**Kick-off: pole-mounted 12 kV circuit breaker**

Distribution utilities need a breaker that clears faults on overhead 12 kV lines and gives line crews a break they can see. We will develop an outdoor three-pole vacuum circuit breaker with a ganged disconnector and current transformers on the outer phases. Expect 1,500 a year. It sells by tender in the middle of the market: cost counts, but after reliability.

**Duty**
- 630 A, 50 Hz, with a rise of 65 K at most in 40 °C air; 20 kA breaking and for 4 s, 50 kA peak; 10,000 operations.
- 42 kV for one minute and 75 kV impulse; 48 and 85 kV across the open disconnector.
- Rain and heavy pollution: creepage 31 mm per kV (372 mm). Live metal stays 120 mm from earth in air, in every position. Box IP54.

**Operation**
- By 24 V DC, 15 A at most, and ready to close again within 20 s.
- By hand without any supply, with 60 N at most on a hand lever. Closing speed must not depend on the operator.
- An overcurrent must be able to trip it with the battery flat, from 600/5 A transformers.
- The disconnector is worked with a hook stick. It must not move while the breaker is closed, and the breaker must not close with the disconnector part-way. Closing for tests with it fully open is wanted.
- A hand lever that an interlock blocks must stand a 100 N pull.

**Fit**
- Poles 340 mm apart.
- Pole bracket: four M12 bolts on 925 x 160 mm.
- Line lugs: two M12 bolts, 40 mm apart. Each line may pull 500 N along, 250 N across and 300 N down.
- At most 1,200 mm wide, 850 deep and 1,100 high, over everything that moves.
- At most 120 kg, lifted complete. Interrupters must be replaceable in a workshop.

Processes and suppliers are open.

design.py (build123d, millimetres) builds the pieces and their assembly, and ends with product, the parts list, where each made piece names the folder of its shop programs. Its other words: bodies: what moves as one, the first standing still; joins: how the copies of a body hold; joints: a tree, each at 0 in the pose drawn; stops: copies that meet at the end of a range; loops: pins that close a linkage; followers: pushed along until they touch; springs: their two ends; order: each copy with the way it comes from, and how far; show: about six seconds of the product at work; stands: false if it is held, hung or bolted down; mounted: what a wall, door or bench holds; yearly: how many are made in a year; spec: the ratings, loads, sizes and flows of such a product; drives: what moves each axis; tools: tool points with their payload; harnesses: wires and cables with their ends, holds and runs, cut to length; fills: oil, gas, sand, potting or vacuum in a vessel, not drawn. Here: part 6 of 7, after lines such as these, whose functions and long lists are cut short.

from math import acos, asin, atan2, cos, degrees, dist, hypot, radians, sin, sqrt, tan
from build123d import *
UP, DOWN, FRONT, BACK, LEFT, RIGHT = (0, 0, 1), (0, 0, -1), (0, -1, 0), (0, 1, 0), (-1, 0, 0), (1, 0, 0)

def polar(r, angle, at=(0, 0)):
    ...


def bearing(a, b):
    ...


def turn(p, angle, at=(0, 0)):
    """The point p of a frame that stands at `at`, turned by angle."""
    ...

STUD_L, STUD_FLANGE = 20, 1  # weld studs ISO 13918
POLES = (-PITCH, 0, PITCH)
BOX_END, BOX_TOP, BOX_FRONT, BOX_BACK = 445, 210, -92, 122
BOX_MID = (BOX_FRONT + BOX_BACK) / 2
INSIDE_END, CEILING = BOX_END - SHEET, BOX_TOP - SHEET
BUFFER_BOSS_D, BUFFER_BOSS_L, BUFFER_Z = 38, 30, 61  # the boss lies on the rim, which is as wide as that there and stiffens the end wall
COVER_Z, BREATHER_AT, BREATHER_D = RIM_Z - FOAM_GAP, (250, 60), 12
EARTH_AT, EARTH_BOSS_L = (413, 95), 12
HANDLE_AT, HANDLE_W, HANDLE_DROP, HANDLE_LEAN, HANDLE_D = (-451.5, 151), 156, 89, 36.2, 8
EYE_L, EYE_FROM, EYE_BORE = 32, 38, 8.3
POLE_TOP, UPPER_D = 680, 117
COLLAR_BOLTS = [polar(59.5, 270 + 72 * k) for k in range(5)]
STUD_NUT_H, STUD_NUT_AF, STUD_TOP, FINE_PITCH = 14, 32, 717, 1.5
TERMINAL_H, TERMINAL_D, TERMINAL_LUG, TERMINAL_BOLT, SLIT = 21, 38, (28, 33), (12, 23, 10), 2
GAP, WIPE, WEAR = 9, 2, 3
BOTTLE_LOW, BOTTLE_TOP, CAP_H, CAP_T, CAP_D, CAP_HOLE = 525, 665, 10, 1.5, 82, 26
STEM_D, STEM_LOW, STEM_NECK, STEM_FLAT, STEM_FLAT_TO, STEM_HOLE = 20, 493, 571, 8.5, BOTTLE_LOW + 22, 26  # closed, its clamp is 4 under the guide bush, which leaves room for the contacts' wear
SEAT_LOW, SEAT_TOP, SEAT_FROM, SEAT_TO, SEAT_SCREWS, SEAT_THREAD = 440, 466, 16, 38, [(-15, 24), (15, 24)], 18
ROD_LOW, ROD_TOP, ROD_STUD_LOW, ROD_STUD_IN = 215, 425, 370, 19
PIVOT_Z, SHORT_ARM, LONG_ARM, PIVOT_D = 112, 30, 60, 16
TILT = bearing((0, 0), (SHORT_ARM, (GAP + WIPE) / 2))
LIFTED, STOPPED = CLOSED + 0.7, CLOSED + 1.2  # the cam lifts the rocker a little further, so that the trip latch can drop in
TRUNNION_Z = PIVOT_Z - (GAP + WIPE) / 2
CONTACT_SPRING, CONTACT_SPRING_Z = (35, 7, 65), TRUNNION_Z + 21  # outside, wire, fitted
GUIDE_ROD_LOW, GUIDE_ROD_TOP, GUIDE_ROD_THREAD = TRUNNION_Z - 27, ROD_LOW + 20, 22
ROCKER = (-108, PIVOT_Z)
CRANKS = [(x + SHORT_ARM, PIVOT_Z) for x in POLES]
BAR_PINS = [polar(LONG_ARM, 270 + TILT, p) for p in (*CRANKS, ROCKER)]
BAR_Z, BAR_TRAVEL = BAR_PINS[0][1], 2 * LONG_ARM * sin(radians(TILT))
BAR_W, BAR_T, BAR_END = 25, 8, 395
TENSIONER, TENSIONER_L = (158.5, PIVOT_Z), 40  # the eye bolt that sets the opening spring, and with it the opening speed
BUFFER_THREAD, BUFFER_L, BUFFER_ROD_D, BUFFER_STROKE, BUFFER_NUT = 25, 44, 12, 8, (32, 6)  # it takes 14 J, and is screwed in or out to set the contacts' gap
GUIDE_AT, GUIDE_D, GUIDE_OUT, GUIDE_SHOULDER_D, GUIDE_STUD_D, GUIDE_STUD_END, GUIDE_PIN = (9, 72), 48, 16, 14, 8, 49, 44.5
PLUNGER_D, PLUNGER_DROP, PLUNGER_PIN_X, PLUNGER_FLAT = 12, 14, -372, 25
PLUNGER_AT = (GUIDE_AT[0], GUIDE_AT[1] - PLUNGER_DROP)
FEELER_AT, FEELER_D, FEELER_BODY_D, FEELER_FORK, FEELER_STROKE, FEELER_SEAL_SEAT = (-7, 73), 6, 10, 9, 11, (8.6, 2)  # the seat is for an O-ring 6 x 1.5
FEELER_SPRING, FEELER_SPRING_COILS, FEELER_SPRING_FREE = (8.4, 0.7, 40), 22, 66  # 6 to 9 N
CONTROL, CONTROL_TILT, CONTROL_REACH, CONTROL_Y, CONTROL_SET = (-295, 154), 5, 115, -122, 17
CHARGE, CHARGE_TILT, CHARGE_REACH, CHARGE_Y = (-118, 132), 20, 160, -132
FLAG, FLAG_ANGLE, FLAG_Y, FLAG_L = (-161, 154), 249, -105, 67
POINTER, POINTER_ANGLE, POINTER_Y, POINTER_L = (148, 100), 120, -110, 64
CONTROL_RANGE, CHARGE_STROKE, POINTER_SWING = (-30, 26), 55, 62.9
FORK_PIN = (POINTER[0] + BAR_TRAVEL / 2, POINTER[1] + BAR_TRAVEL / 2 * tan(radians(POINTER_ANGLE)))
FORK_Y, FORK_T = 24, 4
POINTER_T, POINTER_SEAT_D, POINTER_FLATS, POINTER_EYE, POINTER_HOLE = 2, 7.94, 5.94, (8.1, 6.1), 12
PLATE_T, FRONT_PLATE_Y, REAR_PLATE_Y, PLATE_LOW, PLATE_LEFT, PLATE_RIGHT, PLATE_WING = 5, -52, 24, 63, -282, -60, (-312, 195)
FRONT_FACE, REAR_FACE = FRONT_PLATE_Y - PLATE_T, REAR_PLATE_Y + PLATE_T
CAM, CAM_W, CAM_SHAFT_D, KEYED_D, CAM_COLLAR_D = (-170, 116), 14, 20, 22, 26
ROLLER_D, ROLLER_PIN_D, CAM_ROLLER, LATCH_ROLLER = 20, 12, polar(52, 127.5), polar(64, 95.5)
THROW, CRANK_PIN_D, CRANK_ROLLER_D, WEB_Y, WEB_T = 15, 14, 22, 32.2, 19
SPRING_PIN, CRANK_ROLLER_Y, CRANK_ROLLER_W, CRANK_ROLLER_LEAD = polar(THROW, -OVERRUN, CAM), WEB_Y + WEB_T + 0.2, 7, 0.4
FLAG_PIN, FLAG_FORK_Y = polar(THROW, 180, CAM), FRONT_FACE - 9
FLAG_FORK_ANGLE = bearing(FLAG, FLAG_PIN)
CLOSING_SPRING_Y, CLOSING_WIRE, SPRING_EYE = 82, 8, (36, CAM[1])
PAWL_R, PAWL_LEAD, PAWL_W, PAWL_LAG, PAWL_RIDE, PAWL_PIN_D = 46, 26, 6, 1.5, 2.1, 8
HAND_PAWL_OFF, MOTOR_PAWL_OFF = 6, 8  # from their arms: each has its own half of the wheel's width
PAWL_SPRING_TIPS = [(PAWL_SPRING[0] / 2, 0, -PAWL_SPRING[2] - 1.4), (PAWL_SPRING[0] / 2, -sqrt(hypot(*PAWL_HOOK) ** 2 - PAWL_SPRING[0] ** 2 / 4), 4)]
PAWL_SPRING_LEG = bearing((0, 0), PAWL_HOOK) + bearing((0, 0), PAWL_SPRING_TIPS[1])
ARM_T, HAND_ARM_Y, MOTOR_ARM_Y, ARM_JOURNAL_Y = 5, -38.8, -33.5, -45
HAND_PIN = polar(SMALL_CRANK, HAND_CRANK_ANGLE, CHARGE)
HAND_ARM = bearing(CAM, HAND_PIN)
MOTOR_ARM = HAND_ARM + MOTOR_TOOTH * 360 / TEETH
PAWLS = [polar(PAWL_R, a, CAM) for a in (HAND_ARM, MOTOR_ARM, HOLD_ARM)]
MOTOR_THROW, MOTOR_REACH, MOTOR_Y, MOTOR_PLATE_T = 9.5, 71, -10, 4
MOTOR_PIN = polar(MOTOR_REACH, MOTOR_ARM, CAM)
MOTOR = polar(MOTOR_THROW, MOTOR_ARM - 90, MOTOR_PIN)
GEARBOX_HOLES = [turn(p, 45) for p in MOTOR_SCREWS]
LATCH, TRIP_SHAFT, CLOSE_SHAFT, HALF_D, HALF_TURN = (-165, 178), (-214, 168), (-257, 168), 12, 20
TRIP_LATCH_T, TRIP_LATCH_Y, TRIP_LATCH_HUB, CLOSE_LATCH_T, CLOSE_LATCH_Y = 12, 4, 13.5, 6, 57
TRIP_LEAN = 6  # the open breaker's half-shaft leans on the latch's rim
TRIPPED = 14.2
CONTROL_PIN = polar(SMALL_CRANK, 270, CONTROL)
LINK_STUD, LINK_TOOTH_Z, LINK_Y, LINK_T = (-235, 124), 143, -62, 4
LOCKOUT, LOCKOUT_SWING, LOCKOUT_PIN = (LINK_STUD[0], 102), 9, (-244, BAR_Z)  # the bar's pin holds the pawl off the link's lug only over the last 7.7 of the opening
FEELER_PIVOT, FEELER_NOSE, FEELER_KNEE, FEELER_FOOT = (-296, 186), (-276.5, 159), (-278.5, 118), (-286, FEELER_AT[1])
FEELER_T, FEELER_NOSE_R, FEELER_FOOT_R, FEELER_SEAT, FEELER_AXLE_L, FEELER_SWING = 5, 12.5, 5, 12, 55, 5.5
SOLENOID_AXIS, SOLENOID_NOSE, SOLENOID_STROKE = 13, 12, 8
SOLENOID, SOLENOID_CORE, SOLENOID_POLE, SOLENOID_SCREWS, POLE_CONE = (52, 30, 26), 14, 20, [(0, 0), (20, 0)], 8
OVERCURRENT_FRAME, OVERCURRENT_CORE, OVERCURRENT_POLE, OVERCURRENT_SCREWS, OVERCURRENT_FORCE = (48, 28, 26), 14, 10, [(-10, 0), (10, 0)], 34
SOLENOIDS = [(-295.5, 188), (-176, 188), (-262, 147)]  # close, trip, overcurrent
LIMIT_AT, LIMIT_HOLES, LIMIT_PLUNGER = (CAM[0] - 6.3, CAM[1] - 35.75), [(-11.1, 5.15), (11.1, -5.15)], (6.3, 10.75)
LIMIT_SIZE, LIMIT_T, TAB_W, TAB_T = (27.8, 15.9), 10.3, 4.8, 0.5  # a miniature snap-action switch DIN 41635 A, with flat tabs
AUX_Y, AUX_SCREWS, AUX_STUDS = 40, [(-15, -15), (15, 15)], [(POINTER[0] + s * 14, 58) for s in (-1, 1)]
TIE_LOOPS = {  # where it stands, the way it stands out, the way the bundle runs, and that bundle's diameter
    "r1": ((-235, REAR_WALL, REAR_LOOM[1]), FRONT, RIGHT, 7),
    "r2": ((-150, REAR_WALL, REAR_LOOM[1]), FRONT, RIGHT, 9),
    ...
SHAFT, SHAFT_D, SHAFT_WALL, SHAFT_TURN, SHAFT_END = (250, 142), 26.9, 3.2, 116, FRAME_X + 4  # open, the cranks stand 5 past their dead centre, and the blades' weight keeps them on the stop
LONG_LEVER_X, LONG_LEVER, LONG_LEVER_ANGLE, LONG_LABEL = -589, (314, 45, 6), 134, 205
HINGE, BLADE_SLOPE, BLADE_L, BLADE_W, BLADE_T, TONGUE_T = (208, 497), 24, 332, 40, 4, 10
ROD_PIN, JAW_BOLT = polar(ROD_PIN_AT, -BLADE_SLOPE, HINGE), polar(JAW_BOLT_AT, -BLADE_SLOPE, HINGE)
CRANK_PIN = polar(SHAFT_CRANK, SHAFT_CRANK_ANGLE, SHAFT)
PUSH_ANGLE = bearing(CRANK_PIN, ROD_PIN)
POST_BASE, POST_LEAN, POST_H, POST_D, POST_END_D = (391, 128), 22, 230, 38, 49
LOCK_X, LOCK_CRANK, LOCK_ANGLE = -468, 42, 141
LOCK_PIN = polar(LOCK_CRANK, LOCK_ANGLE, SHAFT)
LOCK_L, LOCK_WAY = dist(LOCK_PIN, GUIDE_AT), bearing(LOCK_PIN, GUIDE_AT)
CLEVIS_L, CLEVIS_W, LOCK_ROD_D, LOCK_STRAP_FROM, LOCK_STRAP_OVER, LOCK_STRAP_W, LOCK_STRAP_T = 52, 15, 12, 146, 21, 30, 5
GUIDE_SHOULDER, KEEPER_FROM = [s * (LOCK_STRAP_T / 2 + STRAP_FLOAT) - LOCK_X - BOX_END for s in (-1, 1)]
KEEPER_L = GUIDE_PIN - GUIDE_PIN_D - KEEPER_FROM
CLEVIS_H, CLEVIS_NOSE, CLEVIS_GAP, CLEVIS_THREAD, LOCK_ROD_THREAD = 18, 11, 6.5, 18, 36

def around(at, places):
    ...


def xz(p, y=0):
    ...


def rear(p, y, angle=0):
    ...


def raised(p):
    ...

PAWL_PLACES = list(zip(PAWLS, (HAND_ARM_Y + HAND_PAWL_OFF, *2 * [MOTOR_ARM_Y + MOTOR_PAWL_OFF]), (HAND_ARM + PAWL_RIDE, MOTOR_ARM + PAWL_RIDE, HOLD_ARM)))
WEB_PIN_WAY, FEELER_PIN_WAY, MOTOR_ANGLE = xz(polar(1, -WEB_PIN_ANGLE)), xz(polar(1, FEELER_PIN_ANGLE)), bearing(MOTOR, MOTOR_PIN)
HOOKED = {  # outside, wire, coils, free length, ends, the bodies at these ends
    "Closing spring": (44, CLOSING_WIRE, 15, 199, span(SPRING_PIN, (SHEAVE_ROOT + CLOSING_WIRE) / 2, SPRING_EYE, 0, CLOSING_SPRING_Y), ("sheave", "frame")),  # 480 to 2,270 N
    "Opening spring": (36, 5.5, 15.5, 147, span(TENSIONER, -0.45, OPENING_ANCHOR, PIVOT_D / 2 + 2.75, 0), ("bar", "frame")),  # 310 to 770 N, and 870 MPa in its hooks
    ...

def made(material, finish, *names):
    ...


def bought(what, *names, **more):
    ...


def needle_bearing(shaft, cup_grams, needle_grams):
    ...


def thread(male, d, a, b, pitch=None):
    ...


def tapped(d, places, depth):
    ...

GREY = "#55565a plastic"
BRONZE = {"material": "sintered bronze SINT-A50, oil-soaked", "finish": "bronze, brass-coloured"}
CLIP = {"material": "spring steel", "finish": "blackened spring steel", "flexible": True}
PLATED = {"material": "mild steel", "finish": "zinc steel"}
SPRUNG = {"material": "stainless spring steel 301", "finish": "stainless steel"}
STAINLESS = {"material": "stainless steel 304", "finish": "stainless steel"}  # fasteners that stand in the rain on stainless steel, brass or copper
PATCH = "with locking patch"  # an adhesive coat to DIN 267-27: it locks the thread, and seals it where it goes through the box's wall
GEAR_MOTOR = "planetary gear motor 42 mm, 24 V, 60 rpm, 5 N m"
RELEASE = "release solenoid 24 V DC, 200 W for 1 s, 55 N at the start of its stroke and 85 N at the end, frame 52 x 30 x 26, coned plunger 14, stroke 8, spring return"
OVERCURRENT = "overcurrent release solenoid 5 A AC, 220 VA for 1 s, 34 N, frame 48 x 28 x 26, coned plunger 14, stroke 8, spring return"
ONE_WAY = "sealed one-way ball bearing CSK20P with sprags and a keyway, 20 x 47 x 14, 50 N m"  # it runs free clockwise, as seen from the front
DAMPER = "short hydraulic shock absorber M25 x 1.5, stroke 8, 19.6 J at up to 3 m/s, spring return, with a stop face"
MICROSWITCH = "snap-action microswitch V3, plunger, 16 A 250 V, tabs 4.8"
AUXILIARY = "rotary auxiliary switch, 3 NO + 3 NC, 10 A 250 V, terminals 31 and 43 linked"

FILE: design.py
PIECES = {
    **made("stainless steel 304", "polished stainless steel", "Box shell", "Left end plate", "Right end plate", "Lifting lug", "Nameplate holder", "Position plate",
           "Earth boss", "Handle", "Handle eye", "Plunger guide", "Interlock plunger", "Feeler"),
    **made("stainless steel 304", "stainless steel", "Partition", "Stiffener", "Backing bar", "Cover rim", "Bottom cover", "Buffer boss", "Tie loop", "Bellows shield",
           "End shield", "Flag shaft", "Pointer shaft", "Strap keeper"),
    **made("stainless steel 301", "stainless steel", "Blade spring"),
    **made("alloy steel 42CrMo4", "zinc steel", "Control shaft", "Hand shaft", "Small crank"),  # cut from quenched and tempered stock, for 300 N on a ring against the stop
    **made("stainless steel 316L", "stainless steel", "Bellows"),
    **made("nickel alloy Kovar", "grey steel", "End cap"),  # it expands as the alumina does
    **made("aluminium 5052-H32", "white paint", "Nameplate", "Lever label"),
    **made("aluminium 5052-H32", "#0a8a72 paint", "Charge sign"),
    **made("aluminium 5052-H32", "#0896ae paint", "Open label"),
    **made("aluminium 5052-H32", "#c8191e paint", "Close label"),
    **made("aluminium 5052-H32", "#f5d00f paint", "Charge pointer", "Position pointer"),
    **made("rubber EPDM", "black rubber", "Foot gasket", "Collar gasket", "CT gasket"),
    **made("foam", "black rubber", "Cover gasket"),  # closed-cell EPDM
    **made("cast epoxy", GREY, "Pillar", "Upper housing", "CT body"),
    **made("cast epoxy", "#8a3b22 plastic", "Insulating rod"),
    **made("silicone HTV", GREY, "Shed jacket", "Conductor sleeve", "Post sheds", "Push rod sheds"),
    **made("silicone LSR", "light grey plastic", "Buffer layer"),
    **made("pultruded GRP", "#c9c58f plastic", "Post core", "Push rod core"),
    **made("ceramic Al2O3", "white ceramic", "Envelope"),
    **made("PA6", "white plastic", "Guide bush"),
    **made("copper-chromium contact", "copper", "Fixed contact", "Moving contact"),
    **made("copper OFHC", "copper", "Arc shield"),
    **made("copper OFHC", "silver", "Fixed stem", "Moving stem"),
    **made("laminated busbar copper", "silver", "Flexible link"),
    **made("bolt steel 23MnB4", "zinc steel", "Rod stud"),
    **made("copper ETP", "silver", "Top terminal", "Stem clamp", "Terminal seat", "Side conductor", "Hinge clamp", "Blade", "Line pad", "Jaw tongue"),
    **made("brass C360", "brass", "Foot insert", "Collar insert", "CT insert", "Rod insert", "Stud nut", "Wall bush", "Blade spacer"),
    **made("brass C260", "brass", "CT lead tube"),
    **made("brass CW617N", "brass", "Shaft bearing"),
    **made("phosphor bronze", "bronze", "Trip bearing"),
    **made("grain-oriented electrical steel", "grey steel", "CT core"),
    **made("copper winding", "copper", "CT winding"),
    **made("mild steel S235", "zinc steel", "Crank bracket", "Front plate", "Rear plate", "Motor plate", "Switch bracket", "Flag crank", "Flag fork",
           "Position fork", "Cross beam", "Shaft hub", "Lever hub",
           "Shaft crank", "Interlock crank", "Disconnector lever", "Hook ring", "Clevis", "Interlock rod", "Interlock strap", "Post fitting", "Push rod fitting"),
    **made("structural steel S355", "zinc steel", "Rocker plate", "Drive bar", "Spring tab", "Pawl arm", "Control lever", "Charging lever", "Left side plate", "Right side plate",
           "Disconnector shaft", "Stop quadrant", "Feeler lever", "Lockout pawl", "Release link"),
    **made("free-cutting steel 11SMnPb30", "zinc steel", "Cross bar", "Motor pillar", "Crank spacer", "Feeler hub"),
    **made("steel C45", "zinc steel", "Crank plate", "Guide rod", "Crank hub", "Bearing housing", "Backstop housing", "Crank post", "Spring post", "Return post"),
    **made("alloy steel 42CrMo4", "blackened steel", "Trunnion", "Pivot pin", "Tie pin", "Bar pin", "Bar bush", "Cam", "Ratchet wheel", "Pawl", "Pawl pin", "Motor pawl pin",
           "Pawl stud", "Link stud", "Spring crank", "Spring sheave", "Motor crank", "Rocker shaft", "Trip latch", "Close latch", "Trip half shaft", "Close half shaft"),
    **made("case-hardening steel 16MnCr5", "blackened steel", "Cam shaft", "Latch shaft"),
    **made("bearing steel 100Cr6", "steel", "Roller", "Crank roller"),
    **made("spring steel", "blackened steel", "Contact spring", "Pawl spring", "Feeler spring", *HOOKED),
    **bought(f"ISO4017 M4x10 {PATCH}", "Fork bolt"),
    **bought(f"ISO4017 M5x10 stainless {PATCH}", "Cover bolt", **STAINLESS),
    **bought("ISO4017 M6x16", "Plate bolt"),
    **bought(f"ISO4017 M6x16 {PATCH}", "Bearing bolt"),
    **bought(f"ISO4017 M8x16 {PATCH}", "Post bolt"),
    **bought("ISO4017 M8x20 stainless", "CT bolt", "Pad bolt", **STAINLESS),
    **bought("ISO4017 M8x30 stainless", "Terminal bolt", "Hinge clamp bolt", **STAINLESS),
    **bought(f"ISO4017 M8x35 stainless {PATCH}", "Collar bolt", **STAINLESS),
    **bought(f"ISO4017 M10x30 {PATCH}", "Foot bolt"),
    **bought(f"ISO4017 M10x20 {PATCH}", "Tie bolt"),
    **bought(f"ISO4017 M10x25 stainless {PATCH}", "Frame bolt", **STAINLESS),
    **bought("ISO4017 M10x55 stainless", "Blade bolt", **STAINLESS),
    **bought("ISO4017 M12x50 stainless", "Earth bolt", **STAINLESS),
    **bought(f"ISO4762 M3x16 stainless {PATCH}", "Guide screw", **STAINLESS),
    **bought("ISO4762 M6x16", "Stop screw"),
    **bought(f"ISO4762 M6x20 {PATCH}", "Seat screw"),
    **bought(f"ISO4762 M8x45 {PATCH}", "Stem clamp screw"),
    **bought(f"ISO7045 M3x8 {PATCH}", "Solenoid screw", "Strip screw"),
    **bought(f"ISO7045 M3x8 stainless {PATCH}", "Sign screw", "Socket screw", **STAINLESS),
    **bought(f"ISO7045 M3x10 stainless {PATCH}", "Wall bush screw", **STAINLESS),
    **bought(f"ISO7045 M3x20 {PATCH}", "Limit switch screw"),
    **bought(f"ISO7045 M4x10 {PATCH}", "Motor screw", "Auxiliary screw"),
    **bought(f"ISO7045 M4x25 {PATCH}", "Relay screw"),
    **bought(f"ISO7045 M4x10 stainless {PATCH}", "Pointer screw", **STAINLESS),
    **bought("ISO4032 M3", "Setting nut"),
    **bought("ISO4032 M8", "Push rod nut", "Tensioner nut"),
    **bought("ISO4032 M8 stainless", "Hinge clamp nut", **STAINLESS),
    **bought("ISO4032 M10", "Clevis nut"),
    **bought("ISO4032 M12", "Eye bolt nut"),
    **bought("ISO4032 M12 stainless", "Earth nut", **STAINLESS),
    **bought("ISO4035 M8", "Tensioner lock nut"),
    **bought(f"ISO4035 M12 {PATCH}", "Stud lock nut"),  # at 15 N m: it only locks the stud
    **bought("ISO4035 M12x1.5", "Breather nut"),
    **bought("ISO7040 M6", "Earth stud nut", "Stop nut"),
    **bought("ISO7040 M8", "Fixing nut", "Plate nut"),
    **bought("ISO7040 M10", "Lever nut"),
    **bought("ISO7040 M10 stainless", "Blade nut", **STAINLESS),
    **bought("ISO7040 M12", "Wipe nut"),
    **bought("ISO7089 M3 stainless", "Wall bush washer", **STAINLESS),
    **bought("ISO7089 M6", "Earth stud washer"),
    **bought("ISO7089 M8", "Stud washer"),
    **bought("ISO7089 M8 stainless", "Collar washer", "Blade pin washer", **STAINLESS),
    **bought("ISO7089 M10", "Foot washer", "Tie washer", "Lever washer"),
    **bought("ISO7089 M10 stainless", "Blade washer", "Frame washer", **STAINLESS),
    **bought("ISO7089 M12 stainless", "Earth washer", "Link washer", **STAINLESS),
    **bought("conical spring washer DIN 6796 6, stainless", "Seat washer", **SPRUNG),
    **bought("conical spring washer DIN 6796 8, stainless", "Terminal washer", "Pad washer", "Hinge clamp washer", "Stem clamp washer", "CT washer", **SPRUNG),
    **bought("spring lock washer M6, DIN 127 B, 6.1 x 11.8 x 1.6", "Plate washer", material="zinc steel", finish="zinc steel", grams=0.855),
    **bought("large or penny washer ISO7093 M3, 9 x 0.8, zinc steel", "Setting washer", **PLATED),
    **bought("large or penny washer ISO7093 M4, 12 x 1, zinc steel", "Pointer washer", "Fork washer", **PLATED),
    **bought("large or penny washer ISO7093 M12, 37 x 3, zinc steel", "Spring seat", **PLATED),
    **bought("ISO2338 6x35", "Latch stop"),
    **bought("ISO2338 6x12", "Dowel 6"),
    **bought("ISO2338 6x16", "Plunger pin", "Pawl stop"),
    **bought("ISO2338 8x60", "Fork pin"),
    **bought("ISO2338 8x80", "Lockout pin"),
    **bought("dowel pin 10 m6 x 22, stainless", "Stop pin", **STAINLESS),
    **bought("hardened dowel pin 12 m6 x 36, steel, ISO 8734", "Roller pin", material="bearing steel 100Cr6, hardened", finish="steel"),
    **bought(f"ISO4026 M5x10 {PATCH}", "Crank set screw"),
    **bought("RIVET 2x4.5", "Label rivet"),
    **bought("RIVET 2x6.5", "Long rivet"),
    **bought("RIVET 3x2", "Nameplate rivet"),
    **bought("DIN6799 4", "Fork clip"),
    **bought("DIN6799 6", "Small clip"),
    **bought("DIN6799 8", "Bar clip"),
    **bought("ORING 4.8x1.9", "Flag seal"),
    **bought("ORING 6x1.5", "Feeler seal"),
    **bought("ORING 12x2", "Shaft seal", "Plunger seal"),
    **bought("ORING 26x3", "Stud seal"),
    **bought("ORING 93x3", "Collar seal"),
    **bought("ribbed plug for tube 26.9 x 3.2", "Shaft plug", material="hdpe", finish="black plastic"),
    **bought("shaft circlip DIN 471 12 x 1, groove 11.5 x 1.1", "Circlip 12", **CLIP),
    **bought("shaft circlip DIN 471 14 x 1, groove 13.4 x 1.1", "Circlip 14", **CLIP),
    **bought("shaft circlip DIN 471 16 x 1, groove 15.2 x 1.1", "Circlip 16", **CLIP),
    **bought("sintered bush 8 x 12 x 16", "Control bush", **BRONZE, grams=6.6),
    **bought("flanged sintered bush 8 x 12 x 16, flange 16 x 2", "Flag bush", **BRONZE, grams=7.8),
    **bought("flanged sintered bush 12 x 18 x 8, flange 24 x 3", "Bush 12", **BRONZE, grams=11.4),
    **needle_bearing(ROLLER_PIN_D, 2.53, 2.07),
    **needle_bearing(CRANK_PIN_D, 5.78, 4.73),
    **needle_bearing(PIVOT_D, 6.6, 5.4),
    **needle_bearing(CAM_SHAFT_D, 7.7, 6.3),
    **bought(ONE_WAY, "Backstop outer ring", material="bearing steel 100Cr6, hardened", finish="bright steel", grams=80),
    **bought(ONE_WAY, "Backstop inner ring", material="bearing steel 100Cr6, hardened", finish="bright steel", grams=30),
    **bought("wrapped composite bush 16 x 18 x 15", "Hub bush", material="mild steel strip with sintered bronze and PTFE lining", finish="tin-plated steel", grams=6),
    **bought("parallel key DIN6885 A 6 x 6 x 12, steel C45", "Key", material="steel C45", finish="bright steel"),
    **bought("slotted spring pin ISO 8752 6 x 18, heavy duty", "Feeler pin", material="spring steel", finish="blackened steel"),
    **bought("slotted spring pin ISO 8752 6 x 32, heavy duty", "Web pin", material="spring steel", finish="blackened steel"),
    **bought("slotted spring pin ISO 8752 6 x 36, heavy duty, stainless", "Hub pin", **SPRUNG),
    **bought("clevis pin ISO2341 B 8 x 20, 2 mm cross hole, zinc-plated", "Crank pin", **PLATED),
    **bought("clevis pin ISO2341 B 8 x 25, 2 mm cross hole, zinc-plated", "Blade pin", **PLATED),
    **bought("clevis pin ISO2341 B 8 x 55, 2 mm cross hole, zinc-plated", "Feeler axle", **PLATED),
    **bought("opened split pin ISO1234 2 x 16, in 8 mm pin, zinc-plated steel", "Split pin", "Feeler split pin", **PLATED, grams=0.416, flexible=True),
    **bought("opened split pin ISO1234 2.5 x 25, in 8 mm pin, zinc-plated steel", "Guide split pin", **PLATED, flexible=True),
    **bought("weld stud M8 x 20, ISO 13918 PT, stainless A2", "Weld stud", material="stainless steel 304", finish="stainless steel", threads=[thread(True, 8, 2, STUD_L)]),
    **bought("weld stud M6 x 20, ISO 13918 PT, stainless A2", "Earth stud", material="stainless steel 304", finish="stainless steel", threads=[thread(True, 6, 2, STUD_L)]),
    **bought("rubber grommet for a 20 mm hole, 20 x 14, 6 mm panel", "Grommet", material="rubber EPDM", finish="black rubber"),
    **bought("rubber grommet for a 12 mm hole, 12 x 7, 5 mm panel", "Coil grommet", material="rubber EPDM", finish="black rubber"),
    **bought("eye bolt DIN 444 M8 x 40, threaded to the eye", "Tensioner", **PLATED, threads=[thread(True, 8, (12, 0, 0), (TENSIONER_L, 0, 0))]),
    **bought("eye bolt DIN 444 M8 x 60", "Lower eye bolt", **PLATED, threads=[thread(True, 8, (36, 0, 0), (60, 0, 0))]),
    **bought("eye bolt DIN 444 M8 x 90", "Upper eye bolt", **PLATED, threads=[thread(True, 8, (66, 0, 0), (90, 0, 0))]),
    **bought("eye bolt DIN 444 M12 x 50, threaded to the eye", "Spring eye bolt", **PLATED, threads=[thread(True, 12, (16, 0, 0), (50, 0, 0))]),
    **bought("zirconium getter ring 56 x 44 x 0.5 on a steel carrier", "Getter", material="stainless steel 304", finish="grey steel", grams=3.5),
    **bought("membrane breather plug M12 x 1.5, IP67", "Breather", material="pa6", finish="grey plastic", threads=[thread(True, BREATHER_D, 0, -10, FINE_PITCH)]),
    **bought(DAMPER, "Opening buffer", material="steel", finish="blackened steel", grams=96, threads=[thread(True, BUFFER_THREAD, 0, -BUFFER_L, FINE_PITCH)]),
    **bought(DAMPER, "Buffer rod", material="steel", finish="chrome", grams=14),
    **bought("thin lock nut M25 x 1.5, 32 across flats, 6 high", "Buffer nut", **PLATED, threads=[thread(False, BUFFER_THREAD, 0, BUFFER_NUT[1], FINE_PITCH)]),
    **bought(GEAR_MOTOR, "Gearbox", material="steel and zinc", finish="steel", grams=350, threads=tapped(4, GEARBOX_HOLES, -8)),
    **bought(GEAR_MOTOR, "Charging motor", material="zinc steel", finish="grey zinc steel", grams=340),
    **bought(GEAR_MOTOR, "Gear motor shaft", material="steel C45", finish="steel", grams=11.8),
    **bought(RELEASE, "Solenoid", **PLATED, grams=187, threads=tapped(3, SOLENOID_SCREWS, 4)),
    **bought(RELEASE, "Solenoid plunger", material="steel", finish="steel", grams=46),
    **bought(OVERCURRENT, "Overcurrent release", **PLATED, grams=160, threads=tapped(3, OVERCURRENT_SCREWS, 4)),
    **bought(OVERCURRENT, "Overcurrent plunger", material="steel", finish="steel", grams=49),
    **bought(MICROSWITCH, "Limit switch", material="pbt", finish="black plastic", grams=6.1),
    **bought(MICROSWITCH, "Limit switch plunger", material="pbt", finish="red plastic", grams=0.1),
    **bought(AUXILIARY, "Auxiliary switch", material="pbt", finish="black plastic", grams=130, threads=tapped(4, AUX_SCREWS, -8)),
    **bought(AUXILIARY, "Auxiliary spindle", material="steel", finish="steel", grams=14, threads=[thread(False, 4, AUX_Y - FORK_Y, AUX_Y - FORK_Y - POINTER_HOLE)]),
    **bought("interval relay 24 V DC, one pulse of 0.2 s, contact 10 A, potted, 50 x 50 x 20", "Close relay", material="pbt", finish="black plastic", grams=70),
    **bought("terminal strip, 16 poles, 4 mm2, 450 V, 32 A, poles 14-16 bridged", "Terminal strip", material="pa6", finish="white plastic", grams=66),
    **bought("flanged circular socket, 14 pins, 10 A 250 V, IP67, with its flange gasket; pins 11 to 14 are size 12, 23 A, for 2.5 mm2; pins 11, 12 and 14 short themselves when the plug is drawn", "Control socket", material="aluminium", finish="aluminium", grams=55),
}
for name, same in (("CT insert", "Collar insert"), ("Open label", "Lever label"), ("Close label", "Lever label")):
    PIECES[name]["folder"] = PIECES[same]["folder"]
for name, threads in {
    "Fixed stem": [thread(True, STEM_D, POLE_TOP, STUD_TOP)],
    "Stud nut": [thread(False, STEM_D, 0, STUD_NUT_H)],
    "Top terminal": [thread(False, STEM_D, 0, TERMINAL_H), thread(False, 8, *[(-x, *TERMINAL_BOLT[1:]) for x in (SLIT / 2, TERMINAL_BOLT[0])])],
    "Moving stem": [thread(False, 12, STEM_LOW, STEM_LOW + STEM_HOLE - 3)],
    "Rod stud": [thread(True, 12, STEM_LOW - ROD_STUD_IN, STEM_LOW + ROD_STUD_IN)],
    "Rod insert": [thread(False, 12, 0, 23)],
    "Guide rod": [thread(True, 12, ROD_LOW, GUIDE_ROD_TOP), thread(True, 12, GUIDE_ROD_LOW, GUIDE_ROD_LOW + GUIDE_ROD_THREAD)],  # the upper one is set in locking compound
    "Terminal seat": [thread(False, 6, (*p, SEAT_TOP), (*p, SEAT_TOP - SEAT_THREAD + 2)) for p in SEAT_SCREWS],
    "Earth boss": [thread(False, 12, 0, EARTH_BOSS_L)],
    "Buffer boss": [thread(False, BUFFER_THREAD, 0, BUFFER_BOSS_L, FINE_PITCH)],
    "Plunger guide": [thread(True, GUIDE_STUD_D, KEEPER_FROM, GUIDE_STUD_END)],
    "Strap keeper": [thread(False, GUIDE_STUD_D, 0, KEEPER_L)],
    "Push rod fitting": [thread(False, 8, 0, 15)],
    "Clevis": [thread(False, 10, (CLEVIS_L - CLEVIS_THREAD, 0, 0), (CLEVIS_L, 0, 0))],
    "Interlock rod": [thread(True, 10, CLEVIS_L - 16, CLEVIS_L - 16 + LOCK_ROD_THREAD)],
}.items():
    PIECES[name]["threads"] = threads


# ---------------------------------------------------------------- product: bodies and joins
PHASES = (1, 2, 3)


def one(*names):
    return [f"{name}-1" for name in names]


def some(name, first, last=None):
    return [f"{name}-{k}" for k in range(first, (last or first) + 1)]


def share(name, count, k):
    """The k-th set of count copies."""
    return some(name, count * (k - 1) + 1, count * k)


def each(k, *names):
    return [f"{name}-{k}" for name in names]


def joined(how, to, copies):
    return [[copy, to, how] for copy in copies]


LOOP_COPIES = some("Tie loop", 1, len(TIE_LOOPS))
BODIES = {
    "frame": one("Box shell"),
    "cam shaft": one("Cam shaft", "Cam", "Ratchet wheel", "Spring crank", "Web pin", "Flag crank", "Crank spacer", "Circlip 14", "Backstop inner ring") + some("Key", 1, 3) + ["Dowel 6-1"],
    "crank roller": one("Crank roller"),
    "sheave": one("Spring sheave", "Needle cup 14", "Needles 14"),
    "rocker": some("Rocker plate", 1, 2) + some("Roller pin", 1, 2) + each(4, "Crank hub", "Bar pin") + share("Hub bush", 2, 4) + share("Bar clip", 2, 4),
    "cam roller": ["Roller-1"] + share("Needle cup 12", 2, 1) + share("Needles 12", 2, 1),
    "latch roller": ["Roller-2"] + share("Needle cup 12", 2, 2) + share("Needles 12", 2, 2),
    "bar": one("Drive bar", "Fork pin", "Lockout pin", "Spring tab", "Tensioner", "Tensioner nut", "Tensioner lock nut") + some("Bar bush", 1, 4),
    "plunger": one("Interlock plunger", "Plunger pin"),
    "buffer": one("Buffer rod"),
    "hand lever": one("Hand shaft", "Charging lever", "Small crank", "Crank post") + each(2, "Lever washer", "Lever nut") + ["Lever label-3", "Circlip 12-6"] + some("Label rivet", 5, 6),
    "hand arm": each(1, "Pawl arm", "Pawl pin", "Small clip"),
    "motor arm": each(2, "Pawl arm", "Small clip") + one("Motor pawl pin"),
    "hand pawl": ["Pawl-1"],
    "motor pawl": ["Pawl-2"],
    "holding pawl": ["Pawl-3"],
    "motor": one("Gear motor shaft", "Motor crank", "Crank set screw"),
    "control lever": one("Control shaft", "Control lever", "Lever washer", "Lever nut") + ["Small crank-2", "Crank post-2", "Circlip 12-5"] + some("Lever label", 1, 2) + some("Label rivet", 1, 4),
    "release link": one("Release link"),
    "lockout pawl": ["Lockout pawl-1", "Spring post-5"],
    "close half-shaft": ["Close half shaft-1", "Feeler pin-1", "Circlip 12-2"],
    "feeler lever": one("Feeler lever", "Feeler hub"),
    "feeler": one("Feeler"),
    "trip half-shaft": one("Trip half shaft", "Circlip 12"),
    "trip latch": one("Trip latch", "Spring post", "Needle cup 16", "Needles 16"),
    "close latch": ["Close latch-1", "Spring post-2"],
    "close coil": ["Solenoid plunger-1"],
    "trip coil": ["Solenoid plunger-2"],
    "overcurrent coil": one("Overcurrent plunger"),
    "limit switch": one("Limit switch plunger"),
    "charge pointer": one("Flag shaft", "Flag seal", "Flag fork", "Fork clip", "Charge pointer", "Pointer washer", "Pointer screw") + ["Small clip-5"],
    "position pointer": one("Pointer shaft", "Position fork", "Fork washer", "Fork bolt", "Position pointer") + each(2, "Pointer washer", "Pointer screw") + ["Circlip 12-7"],
    "auxiliary switch": one("Auxiliary spindle") + each(2, "Position fork", "Fork washer", "Fork bolt"),
    "handle": one("Handle"),
    "disconnector": one("Disconnector shaft", "Shaft plug", "Lever hub", "Stop quadrant", "Interlock crank", "Disconnector lever", "Open label", "Close label") + some("Shaft hub", 1, 6)
    + some("Hub pin", 1, 7) + some("Shaft crank", 1, 3) + some("Hook ring", 1, 2) + some("Long rivet", 1, 4) + some("Crank pin", 1, 4) + some("Split pin", 4, 7),
    "interlock link": one("Clevis", "Interlock rod", "Clevis nut", "Interlock strap"),
}
JOINS = [
    *joined("weld", "Box shell-1", one("Left end plate", "Right end plate", "Partition", "Cover rim", "Nameplate holder", "Position plate", "Earth boss")
            + some("Stiffener", 1, 2) + some("Backing bar", 1, 2) + some("Lifting lug", 1, 4) + some("Weld stud", 1, 8) + LOOP_COPIES[:-1]),  # TIG; studs by capacitor discharge, tie loops by spot welds
    *joined("weld", "Partition-1", one("Earth stud") + LOOP_COPIES[-1:]),
    *joined("weld", "Left end plate-1", some("Handle eye", 1, 2) + one("Cover rim", "Backing bar")),
    *joined("weld", "Right end plate-1", one("Buffer boss", "Cover rim") + ["Backing bar-2"]),
    ["Buffer boss-1", "Cover rim-1", "weld"],
    *joined("weld", "Cross beam-1", one("Left side plate", "Right side plate")),  # MIG, as on the rest of the disconnector
    *joined("weld", "Disconnector lever-1", one("Lever hub") + some("Hook ring", 1, 2)),
    *[[plate, hub, "weld"] for plate, hub in zip(some("Shaft crank", 1, 3) + one("Stop quadrant", "Interlock crank"), some("Shaft hub", 1, 5))],
    ["Stop pin-1", "Shaft bearing-1", "press"],
    ["Interlock rod-1", "Interlock strap-1", "weld"],
    ["Spring tab-1", "Drive bar-1", "weld"],
    *joined("glue", "Box shell-1", some("Wall bush", 1, 3)), ["Plunger guide-1", "Left end plate-1", "glue"],  # screwed on, and bedded in flange sealant
    *joined("press", "Disconnector shaft-1", some("Hub pin", 1, 7) + one("Shaft plug")),
    *joined("press", "Drive bar-1", some("Bar bush", 1, 4) + one("Fork pin", "Lockout pin")),
    *joined("press", "Crank hub-4", some("Rocker plate", 1, 2) + share("Hub bush", 2, 4)),
    *[[pin, plate, "press"] for pin in some("Roller pin", 1, 2) for plate in some("Rocker plate", 1, 2)],
    *joined("press", "Front plate-1", one("Backstop housing", "Control bush", "Trip bearing", "Pawl stop", "Return post") + some("Bush 12", 1, 2)),
    *joined("press", "Rear plate-1", one("Bearing housing") + some("Bush 12", 3, 4) + some("Spring post", 3, 4) + some("Latch stop", 1, 2)),
    ["Needle cup 20-1", "Bearing housing-1", "press"],
    ["Backstop outer ring-1", "Backstop housing-1", "press"],
    *[[cup, f"Roller-{k}", "press"] for k in (1, 2) for cup in share("Needle cup 12", 2, k)],
    ["Needle cup 14-1", "Spring sheave-1", "press"],
    ["Needle cup 16-1", "Trip latch-1", "press"],
    *joined("press", "Cam shaft-1", one("Cam", "Ratchet wheel", "Spring crank", "Web pin", "Flag crank", "Backstop inner ring")),
    *[[a, b, "press"] for a, b in (
        ("Flag bush-1", "Box shell-1"), ("Plunger pin-1", "Interlock plunger-1"), ("Dowel 6-1", "Flag crank-1"), ("Pawl pin-1", "Pawl arm-1"), ("Motor pawl pin-1", "Pawl arm-2"),
        ("Crank post-1", "Small crank-1"), ("Crank post-2", "Small crank-2"), ("Feeler pin-1", "Close half shaft-1"), ("Feeler lever-1", "Feeler hub-1"),
        ("Spring post-1", "Trip latch-1"), ("Spring post-2", "Close latch-1"), ("Spring post-5", "Lockout pawl-1"))],
]
for k in PHASES:
    moving_contact, fixed_contact = each(k, "Moving contact", "Fixed contact")
    lower_cap, upper_cap = share("End cap", 2, k)
    BODIES |= {
        f"bell crank {k}": each(k, "Crank hub", "Bar pin") + share("Crank plate", 2, k) + share("Hub bush", 2, k) + share("Bar clip", 2, k),
        f"trunnion {k}": each(k, "Trunnion") + share("Spring seat", 2, k)[:1],
        f"contact {k}": each(k, "Moving stem", "Bellows shield", "Stem clamp", "Stem clamp washer", "Stem clamp screw", "Insulating rod", "Rod stud", "Link washer", "Stud lock nut", "Rod insert", "Guide rod", "Wipe nut")
        + [moving_contact] + share("Spring seat", 2, k)[1:],
        f"blade {k}": share("Blade", 2, k) + share("Blade bolt", 2, k) + share("Blade washer", 6, k) + share("Blade spring", 2, k) + share("Blade nut", 2, k)
        + each(k, "Blade spacer", "Blade pin", "Blade pin washer", "Split pin"),
        f"push rod {k}": each(k, "Push rod sheds", "Push rod core", "Lower eye bolt", "Upper eye bolt") + share("Push rod fitting", 2, k) + share("Push rod nut", 2, k),
    }
    JOINS += [
        *joined("braze", f"Envelope-{k}", [lower_cap, upper_cap, f"Arc shield-{k}"]),  # one run in the vacuum furnace seals the bottle
        *joined("braze", f"Fixed stem-{k}", [upper_cap, fixed_contact]),
        *joined("braze", f"Moving stem-{k}", [moving_contact, f"Bellows shield-{k}"]),
        [f"Bellows-{k}", lower_cap, "braze"],
        *[[shield, cap, "braze"] for shield, cap in zip(share("End shield", 2, k), (lower_cap, upper_cap))],
        [f"Getter-{k}", f"End shield-{2 * k}", "weld"],  # spot welds
        *joined("press", f"Crank hub-{k}", share("Crank plate", 2, k) + share("Hub bush", 2, k)),
        [f"Guide bush-{k}", lower_cap, "glue"],  # epoxy under its flange, once the bottle is sealed
        [f"Buffer layer-{k}", f"Envelope-{k}", "overmould"],
        [f"Shed jacket-{k}", f"Upper housing-{k}", "overmould"],
        *[[f"{outer}-{k}", inner, "overmould"] for outer, inners in (
            ("Upper housing", share("Collar insert", 5, k)), ("Pillar", each(k, "Terminal seat", "Side conductor") + share("Foot insert", 4, k)),
            ("Insulating rod", each(k, "Rod stud", "Rod insert")), ("Conductor sleeve", each(k, "Side conductor", "Pillar")),
            ("Post sheds", each(k, "Post core") + share("Post fitting", 2, k)), ("Push rod sheds", each(k, "Push rod core") + share("Push rod fitting", 2, k))) for inner in inners],
        [f"Side conductor-{k}", f"Terminal seat-{k}", "solder"],  # silver braze, by induction
        [f"Stem clamp-{k}", f"Moving stem-{k}", "clamp"],
        [f"Top terminal-{k}", f"Fixed stem-{k}", "clamp"],
        [f"Hinge clamp-{k}", f"Side conductor-{k}", "clamp"],
        [f"Jaw tongue-{k}", f"Line pad-{k}", "solder"],  # silver braze, by torch
        *joined("crimp", f"Post core-{k}", share("Post fitting", 2, k)),
        *joined("crimp", f"Push rod core-{k}", share("Push rod fitting", 2, k)),
    ]
for k in (1, 2):
    JOINS += [[f"CT body-{k}", inner, "overmould"] for inner in each(k, "CT winding", "CT lead tube") + share("CT insert", 2, k)]


# ---------------------------------------------------------------- product: motion
def about_y(name, p, y, limits=None, on="frame", way=BACK, **more):
    """A hinge that counts clockwise as seen from the front."""
    return {"name": name, "type": "hinge", "on": on, "moves": name, "at": raised(xz(p, y)), "axis": way, **({"range": limits} if limits else {}), **more}


def about_x(name, p, x, limits=None, on="frame", **more):
    return {"name": name, "type": "hinge", "on": on, "moves": name, "at": raised((x, *p)), "axis": RIGHT, **({"range": limits} if limits else {}), **more}


def slide(name, place, way, stroke, on="frame", **more):
    return {"name": name, "type": "slide", "on": on, "moves": name, "at": raised(place), "axis": way, "range": [0, stroke], **more}


def in_slot(slotted, pinned, p, y, angle):
    return {"between": [slotted, pinned], "type": "slot", "at": raised(xz(p, y)), "axis": BACK, "along": xz(polar(1, angle))}


def sprung(copy, bodies, ends):
    return {"copy": copy, "from": [bodies[0], raised(ends[0])], "to": [bodies[1], raised(ends[1])]}

JOINTS = [
    about_y("cam shaft", CAM, 0, after={"close coil": SOLENOID_STROKE, "rocker": LIFTED}),  # it gets round only with the latch freed and the rocker lifted
    about_y("crank roller", SPRING_PIN, CLOSE_LATCH_Y - 3, on="cam shaft"),
    about_y("sheave", SPRING_PIN, CLOSING_SPRING_Y, on="cam shaft"),
    about_y("rocker", ROCKER, 0, [0, STOPPED]),
    about_y("cam roller", turn(CAM_ROLLER, TILT, ROCKER), 0, on="rocker"),
    about_y("latch roller", turn(LATCH_ROLLER, TILT, ROCKER), 0, on="rocker"),
    about_y("bar", BAR_PINS[3], 0, on="rocker"),
    slide("plunger", (-BOX_END, *PLUNGER_AT), LEFT, BAR_TRAVEL + 1.3),
    slide("buffer", (BAR_END, 0, BUFFER_Z), LEFT, BUFFER_STROKE),
    about_y("hand lever", CHARGE, BOX_FRONT, [0, CHARGE_STROKE]),
    about_y("hand arm", CAM, HAND_ARM_Y - ARM_T / 2),
    about_y("motor", MOTOR, MOTOR_Y),
    about_y("motor arm", CAM, MOTOR_ARM_Y - ARM_T / 2),
    about_y("hand pawl", PAWLS[0], HAND_ARM_Y + HAND_PAWL_OFF + PAWL_W / 2, [-16, 3], on="hand arm"),
    about_y("motor pawl", PAWLS[1], MOTOR_ARM_Y + MOTOR_PAWL_OFF + PAWL_W / 2, [-16, 3], on="motor arm"),
    about_y("holding pawl", PAWLS[2], MOTOR_ARM_Y + MOTOR_PAWL_OFF + PAWL_W / 2, [-16, 0]),
    about_y("control lever", CONTROL, BOX_FRONT, CONTROL_RANGE, way=FRONT),
    about_y("release link", CONTROL_PIN, LINK_Y - 2, on="control lever"),
    about_y("close half-shaft", CLOSE_SHAFT, 0, [0, HALF_TURN + 3]),
    about_y("feeler lever", FEELER_PIVOT, 0, [0, FEELER_SWING]),
    slide("feeler", (-BOX_END, *FEELER_AT), LEFT, FEELER_STROKE),
    about_y("lockout pawl", LOCKOUT, LINK_Y - 2, [0, LOCKOUT_SWING]),
    about_y("trip half-shaft", TRIP_SHAFT, 0, [TRIP_LEAN - HALF_TURN, TRIP_LEAN + 3], way=FRONT),
    about_y("close latch", LATCH, CLOSE_LATCH_Y - 3, [0, 15]),
    about_y("trip latch", LATCH, 0, [0, TRIPPED]),
    slide("close coil", xz(SOLENOIDS[0], FRONT_FACE - SOLENOID_AXIS), RIGHT, SOLENOID_STROKE),
    slide("trip coil", xz(SOLENOIDS[1], FRONT_FACE - SOLENOID_AXIS), LEFT, SOLENOID_STROKE),
    slide("overcurrent coil", xz(SOLENOIDS[2], FRONT_PLATE_Y + SOLENOID_AXIS), RIGHT, SOLENOID_STROKE),
    slide("limit switch", xz(around(LIMIT_AT, [LIMIT_PLUNGER])[0], REAR_FACE + LIMIT_T / 2), DOWN, 2.2),
    about_y("charge pointer", FLAG, BOX_FRONT),
    about_y("position pointer", POINTER, BOX_FRONT, [0, POINTER_SWING]),
    about_y("auxiliary switch", POINTER, AUX_Y, [0, POINTER_SWING]),
    about_y("handle", HANDLE_AT, BOX_MID, [0, 181.5 - HANDLE_LEAN], holds_by="hand"),
    about_x("disconnector", SHAFT, 0, [0, SHAFT_TURN], holds_by=["Blade-1", "Hinge clamp-1"]),  # closed, the jaws grip too; open, it lies past centre on its stop
    about_x("interlock link", LOCK_PIN, LOCK_X, on="disconnector"),
]
LOOPS = [
    in_slot("hand arm", "hand lever", HAND_PIN, HAND_ARM_Y - ARM_T / 2, HAND_ARM),
    in_slot("motor arm", "motor", MOTOR_PIN, MOTOR_ARM_Y - ARM_T / 2, MOTOR_ARM),
    in_slot("release link", "frame", LINK_STUD, LINK_Y - 2, bearing(CONTROL_PIN, LINK_STUD)),
    in_slot("charge pointer", "cam shaft", FLAG_PIN, FLAG_FORK_Y - FORK_T / 2, FLAG_FORK_ANGLE),
    in_slot("position pointer", "bar", FORK_PIN, -FORK_Y - 2, POINTER_ANGLE),
    in_slot("auxiliary switch", "bar", FORK_PIN, FORK_Y + 2, POINTER_ANGLE),
    in_slot("bar", "plunger", (PLUNGER_PIN_X, PLUNGER_AT[1]), 0, 90),
    {"between": ["interlock link", "frame"], "type": "slot", "at": raised((LOCK_X, *GUIDE_AT)), "axis": RIGHT, "along": (0, *polar(1, LOCK_WAY))},
]
FOLLOWERS = [
    *[{"joint": f"{name} pawl", "between": [f"Pawl-{k}", "Ratchet wheel-1"], "toward": 1} for k, name in enumerate(("hand", "motor", "holding"), 1)],
    {"joint": "trip latch", "between": ["Trip latch-1", "Roller-2"], "toward": 1},
    {"joint": "close latch", "between": ["Close latch-1", "Crank roller-1"], "toward": -1},
    {"joint": "close half-shaft", "between": ["Close half shaft-1", "Release link-1", "Solenoid plunger-1"], "toward": -1},
    {"joint": "feeler lever", "between": ["Feeler lever-1", "Feeler pin-1"], "toward": -1},
    {"joint": "feeler", "between": ["Feeler-1", "Feeler lever-1"], "toward": -1},
    {"joint": "lockout pawl", "between": ["Lockout pawl-1", "Lockout pin-1", "Release link-1", "Pawl stop-1"], "toward": 1},
    {"joint": "trip half-shaft", "between": ["Trip half shaft-1", "Release link-1", "Solenoid plunger-2", "Overcurrent plunger-1", "Trip latch-1"], "toward": -1},
    {"joint": "buffer", "between": ["Buffer rod-1", "Drive bar-1"], "toward": 1},
    {"joint": "limit switch", "between": ["Limit switch plunger-1", "Spring crank-1"], "toward": -1},
]
STOPS = [
    {"joint": "handle", "at": 0, "between": ["Handle-1", "Interlock rod-1"]},
    {"joint": "rocker", "at": 0, "between": ["Drive bar-1", "Opening buffer-1"]},
    {"joint": "rocker", "at": STOPPED, "between": ["Rocker plate-1", "Cross bar-3"]},
    {"joint": "hand lever", "at": 0, "between": ["Small crank-1", "Stop screw-1"]},
    {"joint": "hand lever", "at": CHARGE_STROKE, "between": ["Small crank-1", "Stop screw-2"]},
    *[{"joint": "control lever", "at": a, "between": ["Release link-1", "Link stud-1"]} for a in CONTROL_RANGE],
    *[{"joint": "disconnector", "at": a, "between": ["Stop quadrant-1", "Stop pin-1"]} for a in (0, SHAFT_TURN)],
]
SPRINGS = [sprung("Feeler spring-1", ("frame", "feeler"), [(x - INSIDE_END, *FEELER_AT) for x in (0, FEELER_SPRING[2])])]
for name, (*_, ends, bodies) in HOOKED.items():
    on_axis = Vector(xz(SPRING_PIN, CLOSING_SPRING_Y)) - Vector(ends[0]) if bodies[0] == "sheave" else Vector()  # a hook that turns on the crank pin counts from its axis
    SPRINGS += [sprung(f"{name}-1", bodies, [tuple(Vector(end) + on_axis) for end in ends])]
for k, ((p, y, a), bodies) in enumerate(zip(PAWL_PLACES, (("hand arm", "hand pawl"), ("motor arm", "motor pawl"), ("frame", "holding pawl"))), 1):
    SPRINGS += [sprung(f"Pawl spring-{k}", bodies, [tuple((rear(p, y, a + PAWL_SPRING_LEG) * Pos(tip)).position) for tip in PAWL_SPRING_TIPS])]
for k, x in zip(PHASES, POLES):
    JOINTS += [
        about_y(f"bell crank {k}", CRANKS[k - 1], 0),
        slide(f"trunnion {k}", (x, 0, TRUNNION_Z), UP, GAP + WIPE + 0.7),
        slide(f"contact {k}", (x, 0, BOTTLE_LOW), UP, GAP),
        about_x(f"blade {k}", HINGE, x),
        about_x(f"push rod {k}", CRANK_PIN, x, on="disconnector"),
    ]
    LOOPS += [
        {"between": ["bar", f"bell crank {k}"], "at": raised(xz(BAR_PINS[k - 1])), "axis": BACK},
        in_slot(f"bell crank {k}", f"trunnion {k}", (x, TRUNNION_Z), 0, TILT),
        {"between": [f"push rod {k}", f"blade {k}"], "at": raised((x, *ROD_PIN)), "axis": RIGHT},
    ]
    FOLLOWERS += [{"joint": f"contact {k}", "between": each(k, "Wipe nut", "Trunnion"), "toward": 1}]
    SPRINGS += [sprung(f"{name}-{k}", (seat, f"contact {k}"), ((x, 0, low), (x, 0, high))) for name, seat, low, high in (
        ("Contact spring", f"trunnion {k}", CONTACT_SPRING_Z, CONTACT_SPRING_Z + CONTACT_SPRING[2]),
        ("Bellows", "frame", BOTTLE_LOW + CAP_T, STEM_NECK - 1), ("Flexible link", "frame", SEAT_TOP, STEM_LOW))]  # these two only follow the stroke, with little force


# ---------------------------------------------------------------- product: order of assembly
def put(way, travel, *sets):
    """One step for each copy or list of copies, all from the same side."""
    return [{"put": [copies] if isinstance(copies, str) else copies, "from": way, "travel": travel} for copies in sets]


def under_handle(travel, *sets):
    """From the left, while the handle is swung up."""
    return [step | {"aside": {"Handle-1": (-20, 0, 70)}} for step in put(LEFT, travel, *sets)]


def led(copies, *moves):
    return [{"put": [copies] if isinstance(copies, str) else copies, "path": list(moves)}]


def swung(copy, pivot, angle, *moves):
    """It is led in turned by angle, and then swung into its place."""
    return [{"put": [copy], "path": list(moves), "turn": {"at": raised(xz(pivot)), "axis": BACK, "angle": angle}}]


def formed(how, *copies):
    return [{"put": [copy], "in_place": how} for copy in copies]


def group(name, first, *steps):
    return [{"group": name, "steps": [{"put": [first]}, *[step for more in steps for step in more]]}]


OUT_BELOW, WALL_SHAFTS = (0, 0, -BOX_TOP), ("control shaft", "hand shaft", "pointer shaft")
POST_WAY, PUSH_WAY, LOCK_ALONG, LEVER_WAY = [(0, *polar(1, a)) for a in (90 - POST_LEAN, PUSH_ANGLE, LOCK_WAY, LONG_LEVER_ANGLE)]


def against(way):
    return tuple(-v for v in way)


def crank_group(name, k, plates, *between):
    return group(name, f"Crank hub-{k}", put(FRONT, 20, share("Hub bush", 2, k)[0], plates[0]), put(BACK, 40, share("Hub bush", 2, k)[1], *between, plates[1]))


def pillar_steps(k):
    return [*group(f"pillar {k}", f"Side conductor-{k}", put(FRONT, 30, f"Terminal seat-{k}"), put(DOWN, 30, share("Foot insert", 4, k)),
                   formed("poured", *each(k, "Pillar", "Conductor sleeve")), put(UP, 15, f"Collar seal-{k}"), put(UP, 35, f"Collar gasket-{k}")),
            *put(UP, 60, f"Foot gasket-{k}", f"@pillar {k}"),
            *put(DOWN, 230, share("Crank bracket", 2, k), share("Foot washer", 4, k), share("Foot bolt", 4, k))]


def pole_steps(k):
    (lower_cap, upper_cap), (lower_shield, upper_shield) = [share(name, 2, k) for name in ("End cap", "End shield")]
    moving_contact, fixed_contact = each(k, "Moving contact", "Fixed contact")
    return [
        *group(f"moving end {k}", f"Moving stem-{k}", put(UP, 15, moving_contact), put(DOWN, 90, f"Bellows shield-{k}", f"Bellows-{k}", lower_shield, lower_cap)),
        *group(f"fixed end {k}", upper_cap, put(DOWN, 70, upper_shield, f"Getter-{k}", f"Fixed stem-{k}", fixed_contact)),
        *group(f"bottle {k}", f"Envelope-{k}", put(UP, 110, f"Arc shield-{k}", f"@fixed end {k}"), put(DOWN, 80, f"@moving end {k}")),
        *group(f"link {k}", f"Flexible link-{k}", put(UP, 20, f"Stem clamp-{k}"), put(RIGHT, 50, *each(k, "Stem clamp washer", "Stem clamp screw", "Link washer", "Stud lock nut"))),
        *group(f"rod {k}", f"Rod stud-{k}", put(DOWN, 30, f"Rod insert-{k}"), put(BACK, 40, f"Insulating rod-{k}"), put(DOWN, 30, f"Guide rod-{k}")),
        *group(f"head {k}", f"@bottle {k}", put(DOWN, 60, f"Guide bush-{k}"), formed("poured", f"Buffer layer-{k}"), put(DOWN, 80, f"@link {k}", f"@rod {k}"), put(UP, 60, f"Stud seal-{k}")),
        *led(f"@head {k}", (0, 0, 20), (0, -6, 0), (0, 0, 400)),
        *[step for name in ("Seat washer", "Seat screw") for step in led(share(name, 2, k), (0, 0, 28), (0, 60, 0))],
        *group(f"housing {k}", f"Collar insert-{5 * k}", put(DOWN, 30, share("Collar insert", 5, k)[:4]), formed("poured", *each(k, "Upper housing", "Shed jacket"))),
        *put(UP, 280, f"@housing {k}"),
        *[step for name in ("Collar washer", "Collar bolt") for copy, p in zip(share(name, 5, k), COLLAR_BOLTS) for step in led(copy, (0, 0, -36), (*p, 0))],
        *put(UP, 45, f"Stud nut-{k}", f"Top terminal-{k}"),
        *put(RIGHT, 35, f"Terminal washer-{k}", f"Terminal bolt-{k}"),
        *crank_group(f"bell crank {k}", k, share("Crank plate", 2, k), f"Trunnion-{k}"),
        *put(DOWN, 170, f"Spring seat-{2 * k}", f"Contact spring-{k}", f"Spring seat-{2 * k - 1}", f"@bell crank {k}", f"Wipe nut-{k}"),
    ]


def pivot_steps(k):
    return [*put(FRONT, 55, f"Pivot pin-{k}"), *put(FRONT, 8, f"Circlip 16-{2 * k - 1}"), *put(BACK, 8, f"Circlip 16-{2 * k}")]


def bolted(first, last):
    return some("Plate washer", first, last), some("Plate bolt", first, last)


def needles(shaft, k):
    return each(k, f"Needle cup {shaft}", f"Needles {shaft}")


def ct_steps(k):
    return [*group(f"CT {k}", f"CT core-{k}", formed("wound", f"CT winding-{k}"), put(DOWN, 20, f"CT lead tube-{k}"), put(FRONT, 25, share("CT insert", 2, k)), formed("poured", f"CT body-{k}")),
            *put(BACK, 135, f"CT gasket-{k}", f"@CT {k}"),
            *[step for name in ("CT washer", "CT bolt") for step in led(share(name, 2, k), (0, -32, 0), OUT_BELOW)]]


def insulator_groups(k):
    return [*group(f"post {k}", f"Post core-{k}", put(against(POST_WAY), 30, f"Post fitting-{2 * k - 1}"), put(POST_WAY, 30, f"Post fitting-{2 * k}"), formed("poured", f"Post sheds-{k}")),
            *group(f"jaw {k}", f"Line pad-{k}", put(POST_WAY, 20, f"Jaw tongue-{k}")),
            *group(f"push rod {k}", f"Push rod core-{k}", put(against(PUSH_WAY), 30, f"Push rod fitting-{2 * k - 1}"), put(PUSH_WAY, 30, f"Push rod fitting-{2 * k}"),
                   formed("poured", f"Push rod sheds-{k}"), put(against(PUSH_WAY), 30, f"Push rod nut-{2 * k - 1}", f"Lower eye bolt-{k}"),
                   put(PUSH_WAY, 30, f"Push rod nut-{2 * k}", f"Upper eye bolt-{k}")),
            *group(f"shaft crank {k}", f"Shaft crank-{k}", put(RIGHT, 20, f"Shaft hub-{k}"))]


def blade_steps(k):
    washers = share("Blade washer", 6, k)
    return [*put(BACK, 35, f"Hinge clamp-{k}"), *put(LEFT, 35, f"Hinge clamp bolt-{k}"), *put(RIGHT, 20, f"Hinge clamp washer-{k}", f"Hinge clamp nut-{k}"),
            *put(LEFT, 60, f"@push rod {k}"), *put(RIGHT, 25, f"Crank pin-{k}"),
            *put(POST_WAY, 60, share("Blade", 2, k), f"Blade spacer-{k}"), *put(RIGHT, 60, washers[:2], share("Blade bolt", 2, k), f"Blade pin-{k}"),
            *put(LEFT, 55, washers[2:4], share("Blade spring", 2, k), washers[4:], share("Blade nut", 2, k), f"Blade pin washer-{k}"),
            *put(UP, 60, f"Split pin-{k}"), *led(f"Split pin-{k + 3}", (0, 0, 16), (-60, 0, 0), OUT_BELOW)]


ORDER = [
    *group("handle", "Handle-1", led("Handle eye-1", (0, EYE_L + 2, 0), (0, 0, 20)), led("Handle eye-2", (0, -EYE_L - 2, 0), (0, 0, 20))),
    *group("right end", "Right end plate-1", put(LEFT, 20, "Buffer boss-1")),
    *group("partition", "Partition-1", put(RIGHT, 20, one("Earth stud") + LOOP_COPIES[-1:])),
    {"put": one("Box shell")},
    *put(DOWN, 200, some("Weld stud", 1, 8) + LOOP_COPIES[:-1], "@partition", some("Stiffener", 1, 2)),
    *put(LEFT, 30, "Left end plate-1", "@handle"), *put(RIGHT, 30, "@right end"), *put(DOWN, 200, some("Backing bar", 1, 2)), *put(DOWN, 50, "Cover rim-1"),
    *put(UP, 20, some("Lifting lug", 1, 4)),
    *put(FRONT, 20, one("Nameplate holder", "Position plate", "Earth boss")),
    *group("plunger guide", "Plunger guide-1", put(RIGHT, 15, one("Plunger seal", "Feeler seal"))),
    *under_handle(22, "@plunger guide", some("Guide screw", 1, 3)),
    {"group": "buffer", "steps": [{"put": one("Opening buffer", "Buffer rod")}, *put(LEFT, 25, "Buffer nut-1")]},
    *led("@buffer", (-30, 0, 0), (0, 0, -90)),
    *[step for k in PHASES for step in pillar_steps(k) + pole_steps(k)],
    *[step for k in (1, 2, 3) for step in pivot_steps(k)], *led(some("Tie pin", 1, 2), (0, 78, 0), OUT_BELOW),
    *group("feeler", "Feeler-1", put(LEFT, 70, "Feeler spring-1")), *led("@feeler", (40, 0, 0), OUT_BELOW),
    *group("feeler lever", "Feeler hub-1", put(FRONT, 20, "Feeler lever-1")), *led("@feeler lever", (26, 0, 0), OUT_BELOW),
    *put(BACK, 60, "Feeler axle-1"), *put(LEFT, 20, "Feeler split pin-1"),
    *group("plunger", "Interlock plunger-1", put(FRONT, 25, "Plunger pin-1")),
    *led("@plunger", (42, 0, 0), (0, 0, -90)),
    *ct_steps(1), *ct_steps(2),

    *[step for k in (1, 2) for step in group(f"roller {k}", f"Roller-{k}", put(FRONT, 15, needles(ROLLER_PIN_D, 2 * k - 1)), put(BACK, 15, needles(ROLLER_PIN_D, 2 * k)))],
    *crank_group("rocker", 4, some("Rocker plate", 1, 2), some("Roller pin", 1, 2), "@roller 1", "@roller 2"),
    *group("rocker shaft", "Rocker shaft-1", put(FRONT, 80, "@rocker", "Circlip 16-7")),
    *[step for k, pin in enumerate(one("Pawl pin", "Motor pawl pin"), 1) for step in group(f"pawl arm {k}", f"Pawl arm-{k}", put(BACK, 20, pin, *each(k, "Pawl spring", "Pawl", "Small clip")))],
    *group("sheave", "Spring sheave-1", put(BACK, 15, needles(CRANK_PIN_D, 1))),
    *group("cam shaft", "Cam shaft-1", put(RIGHT, 10, some("Key", 1, 2)), put(BACK, 55, "Cam-1"), put(FRONT, 55, "Ratchet wheel-1", "@pawl arm 2", "@pawl arm 1"), put(RIGHT, 10, "Key-3")),
    *group("gear motor", "Motor plate-1", put(BACK, 30, one("Gearbox", "Charging motor", "Gear motor shaft")), put(FRONT, 30, some("Motor screw", 1, 4), "Motor crank-1"),
           put(xz(polar(1, MOTOR_ANGLE)), 16, "Crank set screw-1")),
    *group("hand crank", "Small crank-1", put(BACK, 15, "Crank post-1")),
